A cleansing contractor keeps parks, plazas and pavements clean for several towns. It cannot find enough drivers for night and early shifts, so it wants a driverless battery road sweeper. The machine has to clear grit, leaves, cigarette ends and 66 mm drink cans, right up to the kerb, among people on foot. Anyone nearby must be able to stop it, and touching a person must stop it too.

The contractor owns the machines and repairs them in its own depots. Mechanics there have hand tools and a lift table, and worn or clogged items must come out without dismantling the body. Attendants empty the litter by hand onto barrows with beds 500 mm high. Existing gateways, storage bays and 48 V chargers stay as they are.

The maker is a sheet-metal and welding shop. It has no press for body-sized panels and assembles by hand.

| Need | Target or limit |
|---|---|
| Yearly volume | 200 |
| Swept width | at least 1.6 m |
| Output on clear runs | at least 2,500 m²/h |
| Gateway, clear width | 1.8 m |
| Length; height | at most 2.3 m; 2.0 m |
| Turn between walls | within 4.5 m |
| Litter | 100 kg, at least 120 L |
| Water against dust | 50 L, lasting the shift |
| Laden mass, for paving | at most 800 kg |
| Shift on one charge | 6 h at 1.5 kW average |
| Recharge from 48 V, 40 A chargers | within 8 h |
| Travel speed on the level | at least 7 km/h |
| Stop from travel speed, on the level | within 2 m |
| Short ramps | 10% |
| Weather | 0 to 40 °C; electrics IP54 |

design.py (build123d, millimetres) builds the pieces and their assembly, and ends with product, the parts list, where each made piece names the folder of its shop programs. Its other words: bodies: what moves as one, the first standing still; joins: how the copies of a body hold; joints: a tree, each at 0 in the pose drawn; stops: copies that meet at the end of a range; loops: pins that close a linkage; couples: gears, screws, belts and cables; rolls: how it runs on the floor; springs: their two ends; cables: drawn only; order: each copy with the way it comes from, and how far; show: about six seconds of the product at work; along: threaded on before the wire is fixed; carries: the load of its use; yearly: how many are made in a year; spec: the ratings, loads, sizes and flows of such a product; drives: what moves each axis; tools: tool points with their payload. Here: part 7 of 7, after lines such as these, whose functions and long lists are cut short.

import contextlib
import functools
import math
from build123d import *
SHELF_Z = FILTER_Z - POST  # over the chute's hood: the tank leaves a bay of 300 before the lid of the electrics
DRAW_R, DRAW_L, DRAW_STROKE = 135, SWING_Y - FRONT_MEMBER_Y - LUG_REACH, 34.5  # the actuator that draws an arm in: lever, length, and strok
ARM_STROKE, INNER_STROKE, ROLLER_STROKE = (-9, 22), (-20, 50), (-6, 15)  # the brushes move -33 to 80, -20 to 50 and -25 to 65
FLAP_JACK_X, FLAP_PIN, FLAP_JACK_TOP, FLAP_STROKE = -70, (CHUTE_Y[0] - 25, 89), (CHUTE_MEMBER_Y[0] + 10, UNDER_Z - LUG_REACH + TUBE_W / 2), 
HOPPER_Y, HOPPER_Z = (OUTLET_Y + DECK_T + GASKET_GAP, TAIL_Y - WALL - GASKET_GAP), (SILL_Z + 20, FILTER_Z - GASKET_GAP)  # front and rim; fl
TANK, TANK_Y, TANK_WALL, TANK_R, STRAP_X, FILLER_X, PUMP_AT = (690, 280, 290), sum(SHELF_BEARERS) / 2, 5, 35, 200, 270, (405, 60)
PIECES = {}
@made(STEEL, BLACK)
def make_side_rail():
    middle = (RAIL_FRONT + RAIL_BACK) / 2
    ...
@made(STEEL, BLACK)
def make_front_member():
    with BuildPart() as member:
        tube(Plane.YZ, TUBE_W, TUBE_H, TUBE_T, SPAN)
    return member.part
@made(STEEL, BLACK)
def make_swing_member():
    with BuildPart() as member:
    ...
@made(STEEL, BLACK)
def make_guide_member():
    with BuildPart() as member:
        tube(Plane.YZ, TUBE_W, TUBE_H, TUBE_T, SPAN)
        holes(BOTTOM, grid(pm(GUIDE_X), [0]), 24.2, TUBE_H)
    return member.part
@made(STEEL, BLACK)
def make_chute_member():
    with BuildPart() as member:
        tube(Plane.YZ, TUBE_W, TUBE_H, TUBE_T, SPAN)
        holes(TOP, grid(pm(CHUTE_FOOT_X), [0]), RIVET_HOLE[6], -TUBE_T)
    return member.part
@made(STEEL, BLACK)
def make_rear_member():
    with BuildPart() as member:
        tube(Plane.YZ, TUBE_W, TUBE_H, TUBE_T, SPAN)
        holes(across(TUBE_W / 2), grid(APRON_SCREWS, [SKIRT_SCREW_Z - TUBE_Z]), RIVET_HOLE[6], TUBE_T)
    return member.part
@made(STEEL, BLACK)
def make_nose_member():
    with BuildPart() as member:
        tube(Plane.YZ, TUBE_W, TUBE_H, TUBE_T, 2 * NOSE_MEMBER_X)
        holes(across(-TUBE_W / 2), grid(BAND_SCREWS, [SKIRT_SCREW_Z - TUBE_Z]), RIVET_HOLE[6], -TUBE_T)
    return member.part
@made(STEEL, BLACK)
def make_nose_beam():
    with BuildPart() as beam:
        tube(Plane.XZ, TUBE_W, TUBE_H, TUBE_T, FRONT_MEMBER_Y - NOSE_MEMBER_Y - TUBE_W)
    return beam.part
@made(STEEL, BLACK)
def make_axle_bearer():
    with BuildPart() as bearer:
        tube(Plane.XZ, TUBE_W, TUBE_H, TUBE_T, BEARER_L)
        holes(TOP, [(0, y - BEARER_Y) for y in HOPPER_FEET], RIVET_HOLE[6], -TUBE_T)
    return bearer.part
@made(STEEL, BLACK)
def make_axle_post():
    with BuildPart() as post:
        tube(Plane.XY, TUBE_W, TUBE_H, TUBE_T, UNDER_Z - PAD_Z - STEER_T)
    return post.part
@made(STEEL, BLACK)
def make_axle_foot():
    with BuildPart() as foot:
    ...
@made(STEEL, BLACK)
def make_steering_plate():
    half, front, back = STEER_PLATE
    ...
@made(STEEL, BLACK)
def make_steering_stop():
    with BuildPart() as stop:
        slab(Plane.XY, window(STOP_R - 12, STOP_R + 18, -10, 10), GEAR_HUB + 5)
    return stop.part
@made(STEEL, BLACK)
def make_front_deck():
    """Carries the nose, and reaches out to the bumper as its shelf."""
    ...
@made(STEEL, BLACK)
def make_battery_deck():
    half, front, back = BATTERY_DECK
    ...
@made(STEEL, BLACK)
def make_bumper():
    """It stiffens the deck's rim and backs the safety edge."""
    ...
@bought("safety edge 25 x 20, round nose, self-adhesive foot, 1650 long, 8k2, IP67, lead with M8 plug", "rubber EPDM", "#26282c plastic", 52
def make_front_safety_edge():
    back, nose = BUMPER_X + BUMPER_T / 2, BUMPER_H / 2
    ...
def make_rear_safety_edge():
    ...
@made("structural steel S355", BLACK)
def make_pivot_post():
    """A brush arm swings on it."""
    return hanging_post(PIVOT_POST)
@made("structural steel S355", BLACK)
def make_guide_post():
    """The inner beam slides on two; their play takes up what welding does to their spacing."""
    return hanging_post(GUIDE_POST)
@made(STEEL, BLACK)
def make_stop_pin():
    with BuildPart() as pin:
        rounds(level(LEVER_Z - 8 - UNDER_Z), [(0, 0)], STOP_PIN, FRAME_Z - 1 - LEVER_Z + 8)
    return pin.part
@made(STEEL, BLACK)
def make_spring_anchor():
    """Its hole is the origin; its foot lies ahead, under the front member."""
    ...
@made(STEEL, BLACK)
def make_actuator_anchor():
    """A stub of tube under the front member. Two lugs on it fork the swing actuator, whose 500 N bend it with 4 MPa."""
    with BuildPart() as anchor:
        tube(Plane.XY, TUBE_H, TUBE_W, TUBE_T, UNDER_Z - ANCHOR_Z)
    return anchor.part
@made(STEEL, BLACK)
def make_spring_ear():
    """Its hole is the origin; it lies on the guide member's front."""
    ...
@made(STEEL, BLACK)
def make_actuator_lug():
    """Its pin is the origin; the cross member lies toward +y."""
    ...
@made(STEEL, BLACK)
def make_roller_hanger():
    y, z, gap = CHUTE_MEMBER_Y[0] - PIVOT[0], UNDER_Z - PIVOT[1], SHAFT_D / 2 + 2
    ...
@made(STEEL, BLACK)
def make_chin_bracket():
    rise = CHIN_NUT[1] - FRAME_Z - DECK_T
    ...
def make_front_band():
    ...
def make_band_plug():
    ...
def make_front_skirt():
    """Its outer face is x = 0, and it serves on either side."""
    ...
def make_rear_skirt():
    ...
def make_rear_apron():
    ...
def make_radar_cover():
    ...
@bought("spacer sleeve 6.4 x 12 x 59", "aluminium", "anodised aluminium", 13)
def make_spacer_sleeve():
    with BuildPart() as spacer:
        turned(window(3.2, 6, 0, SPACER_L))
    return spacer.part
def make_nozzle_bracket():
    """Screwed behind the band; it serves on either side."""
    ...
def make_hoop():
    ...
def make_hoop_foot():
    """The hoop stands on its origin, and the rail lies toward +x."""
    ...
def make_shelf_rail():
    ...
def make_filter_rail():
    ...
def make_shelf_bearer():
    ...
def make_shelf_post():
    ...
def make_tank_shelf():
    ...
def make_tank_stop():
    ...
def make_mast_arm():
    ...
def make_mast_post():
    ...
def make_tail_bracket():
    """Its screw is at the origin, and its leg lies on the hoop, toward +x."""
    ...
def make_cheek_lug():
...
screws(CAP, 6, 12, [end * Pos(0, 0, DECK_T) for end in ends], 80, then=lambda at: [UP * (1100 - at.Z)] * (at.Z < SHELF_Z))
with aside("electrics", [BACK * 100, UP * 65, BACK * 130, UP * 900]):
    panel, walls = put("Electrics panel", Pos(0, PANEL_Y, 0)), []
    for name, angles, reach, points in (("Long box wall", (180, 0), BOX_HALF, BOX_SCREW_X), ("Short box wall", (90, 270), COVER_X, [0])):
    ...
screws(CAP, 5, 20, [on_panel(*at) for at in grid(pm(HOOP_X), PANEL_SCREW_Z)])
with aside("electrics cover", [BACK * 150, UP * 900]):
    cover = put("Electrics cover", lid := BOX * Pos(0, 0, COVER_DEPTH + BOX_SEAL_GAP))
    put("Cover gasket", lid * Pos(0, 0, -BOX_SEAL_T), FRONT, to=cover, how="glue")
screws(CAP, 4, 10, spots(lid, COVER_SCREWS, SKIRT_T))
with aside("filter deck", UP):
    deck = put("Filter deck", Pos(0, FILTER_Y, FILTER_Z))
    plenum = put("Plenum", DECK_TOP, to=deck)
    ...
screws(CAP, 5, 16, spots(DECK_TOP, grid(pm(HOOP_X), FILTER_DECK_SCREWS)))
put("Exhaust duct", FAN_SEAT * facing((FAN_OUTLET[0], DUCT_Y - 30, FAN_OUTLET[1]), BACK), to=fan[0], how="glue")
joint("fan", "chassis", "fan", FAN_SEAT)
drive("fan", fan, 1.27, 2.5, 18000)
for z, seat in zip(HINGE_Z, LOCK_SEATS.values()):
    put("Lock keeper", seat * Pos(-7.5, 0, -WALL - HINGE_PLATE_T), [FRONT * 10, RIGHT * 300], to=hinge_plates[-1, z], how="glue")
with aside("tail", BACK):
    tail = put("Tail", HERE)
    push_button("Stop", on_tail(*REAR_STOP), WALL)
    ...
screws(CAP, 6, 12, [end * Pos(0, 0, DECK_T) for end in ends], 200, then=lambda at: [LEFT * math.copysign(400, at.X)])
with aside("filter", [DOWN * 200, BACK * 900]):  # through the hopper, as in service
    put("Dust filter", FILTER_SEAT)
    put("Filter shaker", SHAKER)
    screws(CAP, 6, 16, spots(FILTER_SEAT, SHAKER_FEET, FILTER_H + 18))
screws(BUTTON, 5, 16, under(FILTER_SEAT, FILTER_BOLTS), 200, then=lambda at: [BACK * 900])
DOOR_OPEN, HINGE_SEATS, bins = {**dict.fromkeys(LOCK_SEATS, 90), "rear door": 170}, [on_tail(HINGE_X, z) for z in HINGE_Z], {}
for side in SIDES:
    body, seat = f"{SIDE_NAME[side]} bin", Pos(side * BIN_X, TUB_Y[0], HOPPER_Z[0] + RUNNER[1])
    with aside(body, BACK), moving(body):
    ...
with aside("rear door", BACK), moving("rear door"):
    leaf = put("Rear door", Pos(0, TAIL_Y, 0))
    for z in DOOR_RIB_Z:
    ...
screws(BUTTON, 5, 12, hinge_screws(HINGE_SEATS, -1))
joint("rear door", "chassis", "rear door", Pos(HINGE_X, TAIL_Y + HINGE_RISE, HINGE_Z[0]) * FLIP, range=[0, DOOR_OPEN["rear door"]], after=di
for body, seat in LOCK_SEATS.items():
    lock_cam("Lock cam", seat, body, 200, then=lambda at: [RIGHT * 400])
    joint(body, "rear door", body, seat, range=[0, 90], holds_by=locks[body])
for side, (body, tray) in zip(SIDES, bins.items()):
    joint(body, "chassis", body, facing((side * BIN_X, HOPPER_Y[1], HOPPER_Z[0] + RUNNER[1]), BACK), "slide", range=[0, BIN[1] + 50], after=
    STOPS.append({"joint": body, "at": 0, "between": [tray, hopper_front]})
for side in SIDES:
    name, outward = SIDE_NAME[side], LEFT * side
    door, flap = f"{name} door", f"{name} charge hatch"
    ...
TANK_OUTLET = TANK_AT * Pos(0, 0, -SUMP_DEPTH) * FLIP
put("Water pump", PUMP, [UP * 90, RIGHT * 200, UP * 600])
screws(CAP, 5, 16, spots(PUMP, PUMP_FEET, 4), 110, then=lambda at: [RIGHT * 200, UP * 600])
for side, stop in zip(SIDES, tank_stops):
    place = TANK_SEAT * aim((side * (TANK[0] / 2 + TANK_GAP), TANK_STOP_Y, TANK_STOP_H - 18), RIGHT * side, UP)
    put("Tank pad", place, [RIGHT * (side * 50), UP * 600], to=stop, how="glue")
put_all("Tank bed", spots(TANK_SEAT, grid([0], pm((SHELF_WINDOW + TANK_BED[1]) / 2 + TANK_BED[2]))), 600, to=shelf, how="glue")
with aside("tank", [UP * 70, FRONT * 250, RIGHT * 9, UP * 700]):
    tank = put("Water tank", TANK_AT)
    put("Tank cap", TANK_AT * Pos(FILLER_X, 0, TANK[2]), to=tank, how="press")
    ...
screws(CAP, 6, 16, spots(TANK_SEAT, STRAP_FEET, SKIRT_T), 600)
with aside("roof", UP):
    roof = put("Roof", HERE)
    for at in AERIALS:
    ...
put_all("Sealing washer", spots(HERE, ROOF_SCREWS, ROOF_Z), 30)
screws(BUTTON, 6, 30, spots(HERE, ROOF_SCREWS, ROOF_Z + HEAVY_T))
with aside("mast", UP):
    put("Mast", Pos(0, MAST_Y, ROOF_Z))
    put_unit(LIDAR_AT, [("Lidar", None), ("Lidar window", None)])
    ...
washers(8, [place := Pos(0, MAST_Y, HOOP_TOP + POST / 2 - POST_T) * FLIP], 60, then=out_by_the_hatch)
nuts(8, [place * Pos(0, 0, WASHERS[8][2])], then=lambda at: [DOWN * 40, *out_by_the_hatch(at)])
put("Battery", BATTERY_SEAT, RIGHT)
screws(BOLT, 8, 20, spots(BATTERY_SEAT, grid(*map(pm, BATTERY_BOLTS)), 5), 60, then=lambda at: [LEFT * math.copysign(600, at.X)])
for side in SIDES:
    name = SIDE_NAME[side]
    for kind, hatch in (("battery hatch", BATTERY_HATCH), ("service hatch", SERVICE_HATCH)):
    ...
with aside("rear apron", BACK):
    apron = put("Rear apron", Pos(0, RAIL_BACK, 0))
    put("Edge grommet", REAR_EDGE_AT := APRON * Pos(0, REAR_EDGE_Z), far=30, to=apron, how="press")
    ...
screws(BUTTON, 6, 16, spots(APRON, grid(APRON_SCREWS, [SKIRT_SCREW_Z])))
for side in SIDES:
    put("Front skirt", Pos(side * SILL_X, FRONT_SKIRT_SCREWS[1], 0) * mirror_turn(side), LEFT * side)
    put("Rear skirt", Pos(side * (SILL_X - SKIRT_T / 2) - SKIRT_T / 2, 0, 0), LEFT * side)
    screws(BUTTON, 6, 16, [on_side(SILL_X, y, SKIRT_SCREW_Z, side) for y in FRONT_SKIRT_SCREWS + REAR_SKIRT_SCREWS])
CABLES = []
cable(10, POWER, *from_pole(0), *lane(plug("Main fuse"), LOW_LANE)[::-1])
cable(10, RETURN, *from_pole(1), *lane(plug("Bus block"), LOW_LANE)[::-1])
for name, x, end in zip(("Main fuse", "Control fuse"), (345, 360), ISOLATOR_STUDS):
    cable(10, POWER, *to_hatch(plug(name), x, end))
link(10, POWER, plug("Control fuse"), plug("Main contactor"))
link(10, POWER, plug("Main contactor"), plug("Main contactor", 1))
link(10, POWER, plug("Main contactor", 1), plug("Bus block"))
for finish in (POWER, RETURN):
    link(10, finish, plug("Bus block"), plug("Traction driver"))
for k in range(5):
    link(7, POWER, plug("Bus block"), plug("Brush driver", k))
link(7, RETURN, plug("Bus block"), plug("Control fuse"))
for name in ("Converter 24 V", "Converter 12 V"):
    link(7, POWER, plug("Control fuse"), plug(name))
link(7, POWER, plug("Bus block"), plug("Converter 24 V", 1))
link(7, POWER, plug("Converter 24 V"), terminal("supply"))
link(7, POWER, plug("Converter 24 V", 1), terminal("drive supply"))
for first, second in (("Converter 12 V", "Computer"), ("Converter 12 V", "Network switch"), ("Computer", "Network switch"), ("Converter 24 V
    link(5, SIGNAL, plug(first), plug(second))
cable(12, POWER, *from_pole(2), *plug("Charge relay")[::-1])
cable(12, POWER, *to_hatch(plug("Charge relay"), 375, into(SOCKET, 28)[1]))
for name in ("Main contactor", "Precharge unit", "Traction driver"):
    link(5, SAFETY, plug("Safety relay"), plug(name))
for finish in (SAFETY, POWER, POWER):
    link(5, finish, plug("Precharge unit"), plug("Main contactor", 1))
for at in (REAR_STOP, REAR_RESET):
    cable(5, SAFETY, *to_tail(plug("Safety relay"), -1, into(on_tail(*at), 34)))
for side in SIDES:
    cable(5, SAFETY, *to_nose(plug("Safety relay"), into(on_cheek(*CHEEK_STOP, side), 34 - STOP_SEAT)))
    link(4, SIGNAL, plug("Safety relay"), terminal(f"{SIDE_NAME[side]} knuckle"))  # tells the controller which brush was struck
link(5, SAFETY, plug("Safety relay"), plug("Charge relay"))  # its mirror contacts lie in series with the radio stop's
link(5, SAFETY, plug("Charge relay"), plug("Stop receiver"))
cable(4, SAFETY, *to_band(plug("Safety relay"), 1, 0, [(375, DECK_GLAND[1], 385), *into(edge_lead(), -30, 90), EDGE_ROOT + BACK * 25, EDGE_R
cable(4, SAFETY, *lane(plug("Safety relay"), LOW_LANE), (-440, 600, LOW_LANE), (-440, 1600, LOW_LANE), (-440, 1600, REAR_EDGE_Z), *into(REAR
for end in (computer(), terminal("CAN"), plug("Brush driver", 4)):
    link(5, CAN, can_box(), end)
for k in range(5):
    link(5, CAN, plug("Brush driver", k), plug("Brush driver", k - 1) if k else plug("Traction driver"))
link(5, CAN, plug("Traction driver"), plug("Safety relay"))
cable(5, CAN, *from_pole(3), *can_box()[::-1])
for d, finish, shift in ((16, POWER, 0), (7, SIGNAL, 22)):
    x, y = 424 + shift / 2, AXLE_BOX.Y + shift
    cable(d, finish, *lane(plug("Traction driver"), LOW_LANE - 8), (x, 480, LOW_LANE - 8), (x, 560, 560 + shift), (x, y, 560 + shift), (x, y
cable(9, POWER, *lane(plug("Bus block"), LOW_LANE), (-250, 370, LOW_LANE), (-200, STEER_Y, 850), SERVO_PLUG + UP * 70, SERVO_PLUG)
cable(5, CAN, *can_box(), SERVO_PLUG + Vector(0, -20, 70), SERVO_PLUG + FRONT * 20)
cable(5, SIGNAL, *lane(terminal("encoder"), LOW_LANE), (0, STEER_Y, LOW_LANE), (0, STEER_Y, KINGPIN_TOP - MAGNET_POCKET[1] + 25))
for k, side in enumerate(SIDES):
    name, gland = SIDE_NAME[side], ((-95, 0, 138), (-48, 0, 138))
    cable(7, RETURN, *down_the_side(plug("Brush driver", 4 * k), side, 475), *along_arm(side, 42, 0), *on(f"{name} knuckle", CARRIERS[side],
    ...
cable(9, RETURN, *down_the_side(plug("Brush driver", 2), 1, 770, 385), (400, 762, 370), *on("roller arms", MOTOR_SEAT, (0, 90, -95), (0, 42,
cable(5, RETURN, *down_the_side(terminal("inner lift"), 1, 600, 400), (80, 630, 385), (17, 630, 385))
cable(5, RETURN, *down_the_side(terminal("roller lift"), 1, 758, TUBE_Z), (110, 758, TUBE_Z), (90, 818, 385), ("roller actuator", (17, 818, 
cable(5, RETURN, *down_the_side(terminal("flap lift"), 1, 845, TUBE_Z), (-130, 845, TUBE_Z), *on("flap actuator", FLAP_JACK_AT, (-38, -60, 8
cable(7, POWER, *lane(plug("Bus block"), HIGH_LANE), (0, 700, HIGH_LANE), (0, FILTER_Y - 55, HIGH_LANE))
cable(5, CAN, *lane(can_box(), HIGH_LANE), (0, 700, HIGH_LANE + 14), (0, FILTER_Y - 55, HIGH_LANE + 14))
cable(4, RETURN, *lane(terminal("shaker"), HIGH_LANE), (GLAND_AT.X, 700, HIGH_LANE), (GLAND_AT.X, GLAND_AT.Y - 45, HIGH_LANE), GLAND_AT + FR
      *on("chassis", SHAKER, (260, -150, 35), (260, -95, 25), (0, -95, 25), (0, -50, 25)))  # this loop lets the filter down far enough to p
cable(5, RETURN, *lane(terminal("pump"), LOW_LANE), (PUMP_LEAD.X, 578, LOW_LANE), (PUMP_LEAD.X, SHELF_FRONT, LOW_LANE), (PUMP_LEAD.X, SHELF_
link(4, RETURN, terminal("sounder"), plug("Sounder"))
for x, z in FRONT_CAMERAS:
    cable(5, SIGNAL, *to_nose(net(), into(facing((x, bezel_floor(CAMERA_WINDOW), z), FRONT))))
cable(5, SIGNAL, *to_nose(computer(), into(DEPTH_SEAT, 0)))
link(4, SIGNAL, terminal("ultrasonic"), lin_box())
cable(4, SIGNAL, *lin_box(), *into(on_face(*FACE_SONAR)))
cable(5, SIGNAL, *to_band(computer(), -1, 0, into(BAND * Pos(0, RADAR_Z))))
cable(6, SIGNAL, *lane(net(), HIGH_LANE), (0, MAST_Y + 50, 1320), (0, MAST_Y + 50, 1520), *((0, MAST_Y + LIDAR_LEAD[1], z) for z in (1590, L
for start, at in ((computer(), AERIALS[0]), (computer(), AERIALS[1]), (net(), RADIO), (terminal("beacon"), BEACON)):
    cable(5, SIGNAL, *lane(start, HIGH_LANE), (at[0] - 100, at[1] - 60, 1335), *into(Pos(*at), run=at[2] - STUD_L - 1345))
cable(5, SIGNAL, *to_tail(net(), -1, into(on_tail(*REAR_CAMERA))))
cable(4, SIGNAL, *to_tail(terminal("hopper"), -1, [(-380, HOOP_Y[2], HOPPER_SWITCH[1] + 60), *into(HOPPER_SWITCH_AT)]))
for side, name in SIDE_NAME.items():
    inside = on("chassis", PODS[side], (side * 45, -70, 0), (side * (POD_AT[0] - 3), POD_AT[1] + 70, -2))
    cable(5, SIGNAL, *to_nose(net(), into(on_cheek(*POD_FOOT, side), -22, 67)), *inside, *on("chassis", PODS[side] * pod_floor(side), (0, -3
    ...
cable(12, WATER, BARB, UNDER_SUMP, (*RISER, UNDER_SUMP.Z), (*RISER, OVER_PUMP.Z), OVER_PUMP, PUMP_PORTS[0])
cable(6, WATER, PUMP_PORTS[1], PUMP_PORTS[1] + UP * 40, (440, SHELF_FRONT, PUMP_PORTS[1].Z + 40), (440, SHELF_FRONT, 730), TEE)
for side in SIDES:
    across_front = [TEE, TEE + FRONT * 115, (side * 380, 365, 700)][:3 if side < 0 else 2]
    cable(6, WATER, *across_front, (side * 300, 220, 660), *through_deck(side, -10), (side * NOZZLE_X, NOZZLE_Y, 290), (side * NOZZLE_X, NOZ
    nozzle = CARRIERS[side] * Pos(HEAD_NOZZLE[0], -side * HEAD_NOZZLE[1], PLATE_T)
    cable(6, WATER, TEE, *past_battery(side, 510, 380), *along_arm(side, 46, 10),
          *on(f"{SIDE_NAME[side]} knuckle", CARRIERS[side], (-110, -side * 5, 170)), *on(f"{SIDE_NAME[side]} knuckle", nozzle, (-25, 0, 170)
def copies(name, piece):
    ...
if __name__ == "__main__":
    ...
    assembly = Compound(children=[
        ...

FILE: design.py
        *copies("Hinge frame leaf", make_hinge_frame_leaf()),  # Hinge frame leaf
        *copies("Hinge door leaf", make_hinge_door_leaf()),  # Hinge door leaf
        *copies("Button screw M5x10", make_screw(BUTTON, 5, 10)),  # Button screw M5x10
        *copies("Button screw M5x8", make_screw(BUTTON, 5, 8)),  # Button screw M5x8
        *copies("Front band", make_front_band()),  # Front band
        *copies("Radar", make_radar()),  # Radar
        *copies("Radar cover", make_radar_cover()),  # Radar cover
        *copies("Cap screw M6x75", make_screw(CAP, 6, 75)),  # Cap screw M6x75
        *copies("Lock nut M6", make_nut("ISO7040", 6)),  # Lock nut M6
        *copies("Band plug", make_band_plug()),  # Band plug
        *copies("Edge grommet", make_grommet("Edge grommet")),  # Edge grommet
        *copies("Ultrasonic sensor", make_ultrasonic_sensor()),  # Ultrasonic sensor
        *copies("Nozzle bracket", make_nozzle_bracket()),  # Nozzle bracket
        *copies("Button screw M6x16", make_screw(BUTTON, 6, 16)),  # Button screw M6x16
        *copies("Spray nozzle", make_spray_nozzle()),  # Spray nozzle
        *copies("Swing sleeve", make_swing_sleeve()),  # Swing sleeve
        *copies("Swing cheek", make_swing_cheek()),  # Swing cheek
        *copies("Swing lever", make_swing_lever()),  # Swing lever
        *copies("Swing jaw", make_swing_jaw()),  # Swing jaw
        *copies("Post bush", make_post_bush()),  # Post bush
        *copies("Lift link", make_lift_link()),  # Lift link
        *copies("Link bush", make_link_bush()),  # Link bush
        *copies("Long actuator", make_long_actuator()),  # Long actuator
        *copies("Long actuator rod", make_long_actuator_rod()),  # Long actuator rod
        *copies("Knuckle sleeve", make_knuckle_sleeve()),  # Knuckle sleeve
        *copies("Knuckle plate", make_knuckle_plate()),  # Knuckle plate
        *copies("Head cheek", make_head_cheek()),  # Head cheek
        *copies("Knuckle switch", make_knuckle_switch()),  # Knuckle switch
        *copies("Brush carrier", make_brush_carrier()),  # Brush carrier
        *copies("Brush guard", make_brush_guard()),  # Brush guard
        *copies("Knuckle pin", make_knuckle_pin()),  # Knuckle pin
        *copies("Knuckle stop", make_knuckle_stop()),  # Knuckle stop
        *copies("Brush nozzle", make_brush_nozzle()),  # Brush nozzle
        *copies("Brush motor", make_brush_motor()),  # Brush motor
        *copies("Brush shaft", make_brush_shaft()),  # Brush shaft
        *copies("Brush hub", make_brush_hub()),  # Brush hub
        *copies("Disc brush", make_disc_brush()),  # Disc brush
        *copies("Swing actuator", make_swing_actuator()),  # Swing actuator
        *copies("Swing actuator rod", make_swing_actuator_rod()),  # Swing actuator rod
        *copies("Washer M8", make_washer(8)),  # Washer M8
        *copies("Swing spring", make_swing_spring()),  # Swing spring
        *copies("Relief spring", make_relief_spring()),  # Relief spring
        *copies("Inner beam", make_inner_beam()),  # Inner beam
        *copies("Guide sleeve", make_guide_sleeve()),  # Guide sleeve
        *copies("Beam lug", make_beam_lug()),  # Beam lug
        *copies("Beam spring", make_beam_spring()),  # Beam spring
        *copies("Cap screw M6x12", make_screw(CAP, 6, 12)),  # Cap screw M6x12
        *copies("Hoop", make_hoop()),  # Hoop
        *copies("Shelf rail", make_shelf_rail()),  # Shelf rail
        *copies("Shelf post", make_shelf_post()),  # Shelf post
        *copies("Shelf bearer", make_shelf_bearer()),  # Shelf bearer
        *copies("Tank shelf", make_tank_shelf()),  # Tank shelf
        *copies("Tank stop", make_tank_stop()),  # Tank stop
        *copies("Filter rail", make_filter_rail()),  # Filter rail
        *copies("Hoop foot", make_hoop_foot()),  # Hoop foot
        *copies("Tail bracket", make_tail_bracket()),  # Tail bracket
        *copies("Door bracket", make_door_bracket()),  # Door bracket
        *copies("Cheek lug", make_cheek_lug()),  # Cheek lug
        *copies("Mast arm", make_mast_arm()),  # Mast arm
        *copies("Mast post", make_mast_post()),  # Mast post
        *copies("Rivet nut M5", make_rivet_nut(5)),  # Rivet nut M5
        *copies("Roof pad", make_roof_pad()),  # Roof pad
        *copies("Cap screw M6x20", make_screw(CAP, 6, 20)),  # Cap screw M6x20
        *copies("Nose", make_nose()),  # Nose
        *copies("Upper face", make_upper_face()),  # Upper face
        *copies("Lower face", make_lower_face()),  # Lower face
        *copies("Lock nut M5", make_nut("ISO7040", 5)),  # Lock nut M5
        *copies("Camera bezel", make_camera_bezel()),  # Camera bezel
        *copies("Depth bezel", make_depth_bezel()),  # Depth bezel
        *copies("Camera", make_camera()),  # Camera
        *copies("Depth camera", make_depth_camera()),  # Depth camera
        *copies("Cap screw M3x6", make_screw(CAP, 3, 6)),  # Cap screw M3x6
        *copies("Headlamp", make_headlamp()),  # Headlamp
        *copies("Headlamp lens", make_headlamp_lens()),  # Headlamp lens
        *copies("Headlamp nut", make_headlamp_nut()),  # Headlamp nut
        *copies("Cheek louvre", make_cheek_louvre()),  # Cheek louvre
        *copies("Stop bezel", make_stop_bezel()),  # Stop bezel
        *copies("Stop switch", make_stop_switch()),  # Stop switch
        *copies("Stop button", make_stop_button()),  # Stop button
        *copies("Stop nut", make_stop_nut()),  # Stop nut
        *copies("Work lamp", make_work_lamp()),  # Work lamp
        *copies("Side marker", make_side_marker()),  # Side marker
        *copies("Left camera housing", make_left_camera_housing()),  # Left camera housing
        *copies("Pod backing", make_pod_backing()),  # Pod backing
        *copies("Middle bonding nut", make_bonding_nut(25)),  # Middle bonding nut
        *copies("Left pod", make_left_pod()),  # Left pod
        *copies("Pod clamp", make_pod_clamp()),  # Pod clamp
        *copies("Cap screw M5x20", make_screw(CAP, 5, 20)),  # Cap screw M5x20
        *copies("Pod floor", make_pod_floor()),  # Pod floor
        *copies("Clinch nut M4", make_clinch_nut(4)),  # Clinch nut M4
        *copies("Blind spot lidar", make_blind_spot_lidar()),  # Blind spot lidar
        *copies("Right camera housing", make_right_camera_housing()),  # Right camera housing
        *copies("Right pod", make_right_pod()),  # Right pod
        *copies("Nose seal", make_nose_seal()),  # Nose seal
        *copies("Long bonding nut", make_bonding_nut(60)),  # Long bonding nut
        *copies("Electrics panel", make_electrics_panel()),  # Electrics panel
        *copies("Long box wall", make_long_box_wall()),  # Long box wall
        *copies("Short box wall", make_short_box_wall()),  # Short box wall
        *copies("Entry half", make_entry_half()),  # Entry half
        *copies("Lower cable inserts A", make_cable_inserts("Lower cable inserts A")),  # Lower cable inserts A
        *copies("Lower cable inserts B", make_cable_inserts("Lower cable inserts B")),  # Lower cable inserts B
        *copies("Lower cable inserts C", make_cable_inserts("Lower cable inserts C")),  # Lower cable inserts C
        *copies("Lower cable inserts D", make_cable_inserts("Lower cable inserts D")),  # Lower cable inserts D
        *copies("Lower cable inserts E", make_cable_inserts("Lower cable inserts E")),  # Lower cable inserts E
        *copies("Upper cable inserts A", make_cable_inserts("Upper cable inserts A")),  # Upper cable inserts A
        *copies("Upper cable inserts B", make_cable_inserts("Upper cable inserts B")),  # Upper cable inserts B
        *copies("Upper cable inserts C", make_cable_inserts("Upper cable inserts C")),  # Upper cable inserts C
        *copies("Upper cable inserts D", make_cable_inserts("Upper cable inserts D")),  # Upper cable inserts D
        *copies("Upper cable inserts E", make_cable_inserts("Upper cable inserts E")),  # Upper cable inserts E
        *copies("Button screw M5x25", make_screw(BUTTON, 5, 25)),  # Button screw M5x25
        *copies("Traction driver", make_unit("Traction driver")),  # Traction driver
        *copies("Main contactor", make_unit("Main contactor")),  # Main contactor
        *copies("Main fuse", make_unit("Main fuse")),  # Main fuse
        *copies("Bus block", make_unit("Bus block")),  # Bus block
        *copies("Safety relay", make_unit("Safety relay")),  # Safety relay
        *copies("Brush driver", make_unit("Brush driver")),  # Brush driver
        *copies("Network switch", make_unit("Network switch")),  # Network switch
        *copies("Computer", make_unit("Computer")),  # Computer
        *copies("Control fuse", make_unit("Control fuse")),  # Control fuse
        *copies("Converter 24 V", make_unit("Converter 24 V")),  # Converter 24 V
        *copies("Converter 12 V", make_unit("Converter 12 V")),  # Converter 12 V
        *copies("Precharge unit", make_unit("Precharge unit")),  # Precharge unit
        *copies("Charge relay", make_unit("Charge relay")),  # Charge relay
        *copies("Junction box", make_unit("Junction box")),  # Junction box
        *copies("Sounder", make_unit("Sounder")),  # Sounder
        *copies("Stop receiver", make_unit("Stop receiver")),  # Stop receiver
        *copies("Cap screw M4x8", make_screw(CAP, 4, 8)),  # Cap screw M4x8
        *copies("Board spacer", make_board_spacer()),  # Board spacer
        *copies("Vehicle controller", make_vehicle_controller()),  # Vehicle controller
        *copies("Cap screw M3x16", make_screw(CAP, 3, 16)),  # Cap screw M3x16
        *copies("Electrics cover", make_electrics_cover()),  # Electrics cover
        *copies("Cover gasket", make_cover_gasket()),  # Cover gasket
        *copies("Water tank", make_water_tank()),  # Water tank
        *copies("Tank cap", make_tank_cap()),  # Tank cap
        *copies("Tank outlet", make_tank_outlet()),  # Tank outlet
        *copies("Tank strap", make_tank_strap()),  # Tank strap
        *copies("Tank pad", make_tank_pad()),  # Tank pad
        *copies("Tank bed", make_tank_bed()),  # Tank bed
        *copies("Strap liner", make_strap_liner()),  # Strap liner
        *copies("Water pump", make_water_pump()),  # Water pump
        *copies("Filter deck", make_filter_deck()),  # Filter deck
        *copies("Plenum", make_plenum()),  # Plenum
        *copies("Plenum end", make_plenum_end()),  # Plenum end
        *copies("Socket bracket", make_socket_bracket()),  # Socket bracket
        *copies("Plenum grommet", make_grommet("Plenum grommet")),  # Plenum grommet
        *copies("Blind grommet", make_grommet("Blind grommet")),  # Blind grommet
        *copies("Charge socket", make_charge_socket()),  # Charge socket
        *copies("Isolator", make_isolator()),  # Isolator
        *copies("Fan", make_fan()),  # Fan
        *copies("Impeller", make_impeller()),  # Impeller
        *copies("Cap screw M5x8", make_screw(CAP, 5, 8)),  # Cap screw M5x8
        *copies("Exhaust duct", make_exhaust_duct()),  # Exhaust duct
        *copies("Tail", make_tail()),  # Tail
        *copies("Reset switch", make_reset_switch()),  # Reset switch
        *copies("Reset button", make_reset_button()),  # Reset button
        *copies("Tail lamp", make_tail_lamp()),  # Tail lamp
        *copies("Rear pod backing", make_rear_pod_backing()),  # Rear pod backing
        *copies("Rear pod", make_rear_pod()),  # Rear pod
        *copies("Rear pod clamp", make_rear_pod_clamp()),  # Rear pod clamp
        *copies("Rear pod floor", make_rear_pod_floor()),  # Rear pod floor
        *copies("Exhaust grille", make_exhaust_grille()),  # Exhaust grille
        *copies("Tail seal", make_tail_seal()),  # Tail seal
        *copies("Hinge plate", make_hinge_plate()),  # Hinge plate
        *copies("Short bonding nut", make_bonding_nut(10)),  # Short bonding nut
        *copies("Left side", make_left_side()),  # Left side
        *copies("Eave rail", make_eave_rail()),  # Eave rail
        *copies("Pillar louvre", make_pillar_louvre()),  # Pillar louvre
        *copies("Left door", make_left_door()),  # Left door
        *copies("Door rail", make_door_rail()),  # Door rail
        *copies("Door stile", make_door_stile()),  # Door stile
        *copies("Door hinge fixed leaf", make_door_hinge_fixed_leaf()),  # Door hinge fixed leaf
        *copies("Door hinge moving leaf", make_door_hinge_moving_leaf()),  # Door hinge moving leaf
        *copies("Hinge bond", make_hinge_bond()),  # Hinge bond
        *copies("Side lock barrel", make_side_lock_barrel()),  # Side lock barrel
        *copies("Side lock plug", make_side_lock_plug()),  # Side lock plug
        *copies("Lock nut", make_lock_nut()),  # Lock nut
        *copies("Side cam", make_side_cam()),  # Side cam
        *copies("Hatch hinge fixed leaf", make_hatch_hinge_fixed_leaf()),  # Hatch hinge fixed leaf
        *copies("Hatch hinge moving leaf", make_hatch_hinge_moving_leaf()),  # Hatch hinge moving leaf
        *copies("Charge hatch", make_charge_hatch()),  # Charge hatch
        *copies("Left door seal", make_left_door_seal()),  # Left door seal
        *copies("Lock keeper", make_lock_keeper()),  # Lock keeper
        *copies("Catch plate", make_catch_plate()),  # Catch plate
        *copies("Cap screw M6x40", make_screw(CAP, 6, 40)),  # Cap screw M6x40
        *copies("Right side", make_right_side()),  # Right side
        *copies("Right door", make_right_door()),  # Right door
        *copies("Right door seal", make_right_door_seal()),  # Right door seal
        *copies("Roof", make_roof()),  # Roof
        *copies("Satellite aerial", make_satellite_aerial()),  # Satellite aerial
        *copies("Radio aerial", make_radio_aerial()),  # Radio aerial
        *copies("Beacon", make_beacon()),  # Beacon
        *copies("Beacon lens", make_beacon_lens()),  # Beacon lens
        *copies("Post grommet", make_grommet("Post grommet")),  # Post grommet
        *copies("Roof grommet", make_grommet("Roof grommet")),  # Roof grommet
        *copies("Roof seal", make_roof_seal()),  # Roof seal
        *copies("Sealing washer", make_sealing_washer()),  # Sealing washer
        *copies("Button screw M6x30", make_screw(BUTTON, 6, 30)),  # Button screw M6x30
        *copies("Mast", make_mast()),  # Mast
        *copies("Lidar", make_lidar()),  # Lidar
        *copies("Lidar window", make_lidar_window()),  # Lidar window
        *copies("Lidar seat", make_lidar_seat()),  # Lidar seat
        *copies("Mast pin", make_mast_pin()),  # Mast pin
        *copies("Cap screw M4x16", make_screw(CAP, 4, 16)),  # Cap screw M4x16
        *copies("Mast rod", make_mast_rod()),  # Mast rod
        *copies("Battery", make_battery()),  # Battery
        *copies("Hexagon bolt M8x20", make_screw(BOLT, 8, 20)),  # Hexagon bolt M8x20
        *copies("Dust filter", make_dust_filter()),  # Dust filter
        *copies("Filter gasket", make_filter_gasket()),  # Filter gasket
        *copies("Filter shaker", make_filter_shaker()),  # Filter shaker
        *copies("Left battery hatch", make_left_battery_hatch()),  # Left battery hatch
        *copies("Hatch tongue", make_hatch_tongue()),  # Hatch tongue
        *copies("Left service hatch", make_left_service_hatch()),  # Left service hatch
        *copies("Washer M6", make_washer(6)),  # Washer M6
        *copies("Right battery hatch", make_right_battery_hatch()),  # Right battery hatch
        *copies("Right service hatch", make_right_service_hatch()),  # Right service hatch
        *copies("Hopper tub", make_hopper_tub()),  # Hopper tub
        *copies("Hopper front", make_hopper_front()),  # Hopper front
        *copies("Hopper top", make_hopper_top()),  # Hopper top
        *copies("Hopper sill", make_hopper_sill()),  # Hopper sill
        *copies("Hopper rim", make_hopper_rim()),  # Hopper rim
        *copies("Hopper seal", make_hopper_seal()),  # Hopper seal
        *copies("Hopper foot", make_hopper_foot()),  # Hopper foot
        *copies("Bin guide", make_bin_guide()),  # Bin guide
        *copies("Bin tray", make_bin_tray()),  # Bin tray
        *copies("Bin side", make_bin_side()),  # Bin side
        *copies("Bin grip", make_bin_grip()),  # Bin grip
        *copies("Hopper handle", make_hopper_handle()),  # Hopper handle
        *copies("Hopper runner", make_hopper_runner()),  # Hopper runner
        *copies("Rear door", make_rear_door()),  # Rear door
        *copies("Rear door rib", make_rear_door_rib()),  # Rear door rib
        *copies("Torque hinge frame leaf", make_torque_hinge_frame_leaf()),  # Torque hinge frame leaf
        *copies("Torque hinge door leaf", make_torque_hinge_door_leaf()),  # Torque hinge door leaf
        *copies("Door buffer", make_door_buffer()),  # Door buffer
        *copies("Button screw M6x10", make_screw(BUTTON, 6, 10)),  # Button screw M6x10
        *copies("Lock barrel", make_lock_barrel()),  # Lock barrel
        *copies("Lock plug", make_lock_plug()),  # Lock plug
        *copies("Lock cam", make_lock_cam()),  # Lock cam
        *copies("Rear apron", make_rear_apron()),  # Rear apron
        *copies("Rear safety edge", make_rear_safety_edge()),  # Rear safety edge
        *copies("Front skirt", make_front_skirt()),  # Front skirt
        *copies("Rear skirt", make_rear_skirt()),  # Rear skirt
    ])

BRUSHES = [f"{side} {kind}" for side in SIDE_NAME.values() for kind in ("brush", "inner brush")]
SWEEP = lambda turns: {**{name: 360 * turns for name in BRUSHES}, "roller": 720 * turns, "fan": 1440 * turns}
LIFTS = {"left lift": ARM_STROKE[1], "right lift": ARM_STROKE[1], "inner lift": INNER_STROKE[1], "roller lift": ROLLER_STROKE[1], "left draw": DRAW_STROKE, "right draw": DRAW_STROKE}

product = {
    "name": "Driverless road sweeper",
    "yearly": 200,

    "pieces": PIECES,
    "bodies": BODIES,
    "joins": JOINS,
    "joints": JOINTS,
    "stops": STOPS,
    "loops": LOOPS,
    "couples": COUPLES,
    "springs": SPRINGS,
    "drives": DRIVES,
    "rolls": {"along": [0, -1, 0], "wheels": WHEELS},
    # 48 V: battery (51.2 V, 200 Ah) > fuse 100 A > isolator > stud of the control fuse > two contactors in series > bus block, on 16 mm2. The precharge unit bridges
    #   the second contactor with 4.7 ohm (11 A for some 50 ms), and closes it at 90%, where it still passes 50 W. The nine units on the bus idle at 2 W each until CAN
    #   enables them, so it rises to 97%. Charging: socket > charge relay with its 50 A fuse, beside the battery > BMS.
    #   traction driver 80 A > transaxle (phases in one cable; encoder and 24 V brake in the other); brush drivers 20 A, 40 A peak: 1 left brush, 2 left inner,
    #   3 roller, 4 right inner, 5 right brush (phases and Hall sensors in one cable each); steering servo 10 A and fan 9 A have their drivers built in.
    # 24 V 15 A, always on: control fuse (10 A) > first converter > safety relay, and > vehicle controller (7.5 A fuse, 6 A drawn), whose switches feed pump, shaker,
    #   sounder, beacon, headlamps, work lamps, markers and tail lamps, each through a fuse of 1 to 3 A. It pulses the pump, so that the 50 litres last a shift.
    #   Its inputs, fused at 1 A: the actuators' potentiometers, ultrasonic sensors (LIN, by the first junction box), hopper switch, the relay's report of the knuckles, steering encoder (CAN).
    # 24 V 15 A, behind the contactors: bus block > second converter > the controller's seven H-bridges (two 7.5 A fuses; lifts 2 A, swings and flap 1 A) > actuators.
    # 12 V 15 A, always on: control fuse (10 A) > converter > computer (depth camera, radar, satellite aerials) and network switch (lidars, cameras, radio aerial).
    # The safety relay drops for: the three stop buttons, the front and the rear safety edge, either knuckle switch, the radio stop, a plug in the charge socket, 0.1 s without the heartbeat of the computer
    #   or of the vehicle controller, and overspeed (encoder pulses come in the traction driver's safety cable). The limit is 0.5 m/s while a brush is down, while the steering
    #   encoder reads more than 20 degrees (so a bend asks for 1.7 m/s2 at most, and it tips at 4.1), or while the ultrasonic
    #   sensors, which the controller reads without the computer, find anything within 3 m; else 2.2 m/s, from which it stands in 1.5 m. Its contacts carry only the two coils
    #   and the safe-torque-off. A stop cuts every drive and closes the spring brake; the lamps stay lit. The reset button starts the machine, if neither contactor has welded.
    # CAN joins computer, battery, controller, steering servo, fan and the chain of drivers, which ends at the safety relay, at the second junction box.
    "cables": CABLES,
    "order": ORDER,
    "tools": [{"on": "Hopper tub-1", "at": [0, sum(HOPPER_Y) / 2, HOPPER_Z[0] + 150], "payload_kg": 100}],
    "carries": [{"on": list(bins.values()), "newtons": 1000}, {"on": ["Water tank-1"], "newtons": 500}],
    "show": [{"move": LIFTS, "seconds": 1},
             {"move": {"steer": 45, "roll": 300}, "seconds": 1},
             {"move": {"steer": 0, "roll": 600, **dict.fromkeys(LIFTS, 0)}, "seconds": 1},
             {"move": {"roll": 1500, **SWEEP(3)}, "seconds": 2, "steady": True},
             {"move": {"roll": 2100, "flap lift": FLAP_STROKE, "steer": -30, **SWEEP(5)}, "seconds": 1.5, "steady": True}],
    "spec": {"grams": 500000, "volts": 48, "watts": 1500, "ip": 54, "run_hours": 6,
             "flows": [{"of": "water", "bar": 0.03, "in": [0, TANK_Y, SHELF_Z + 100], "out": listed((TANK_OUTLET * Pos(0, 0, 16)).position), "bore": 4}]},
}
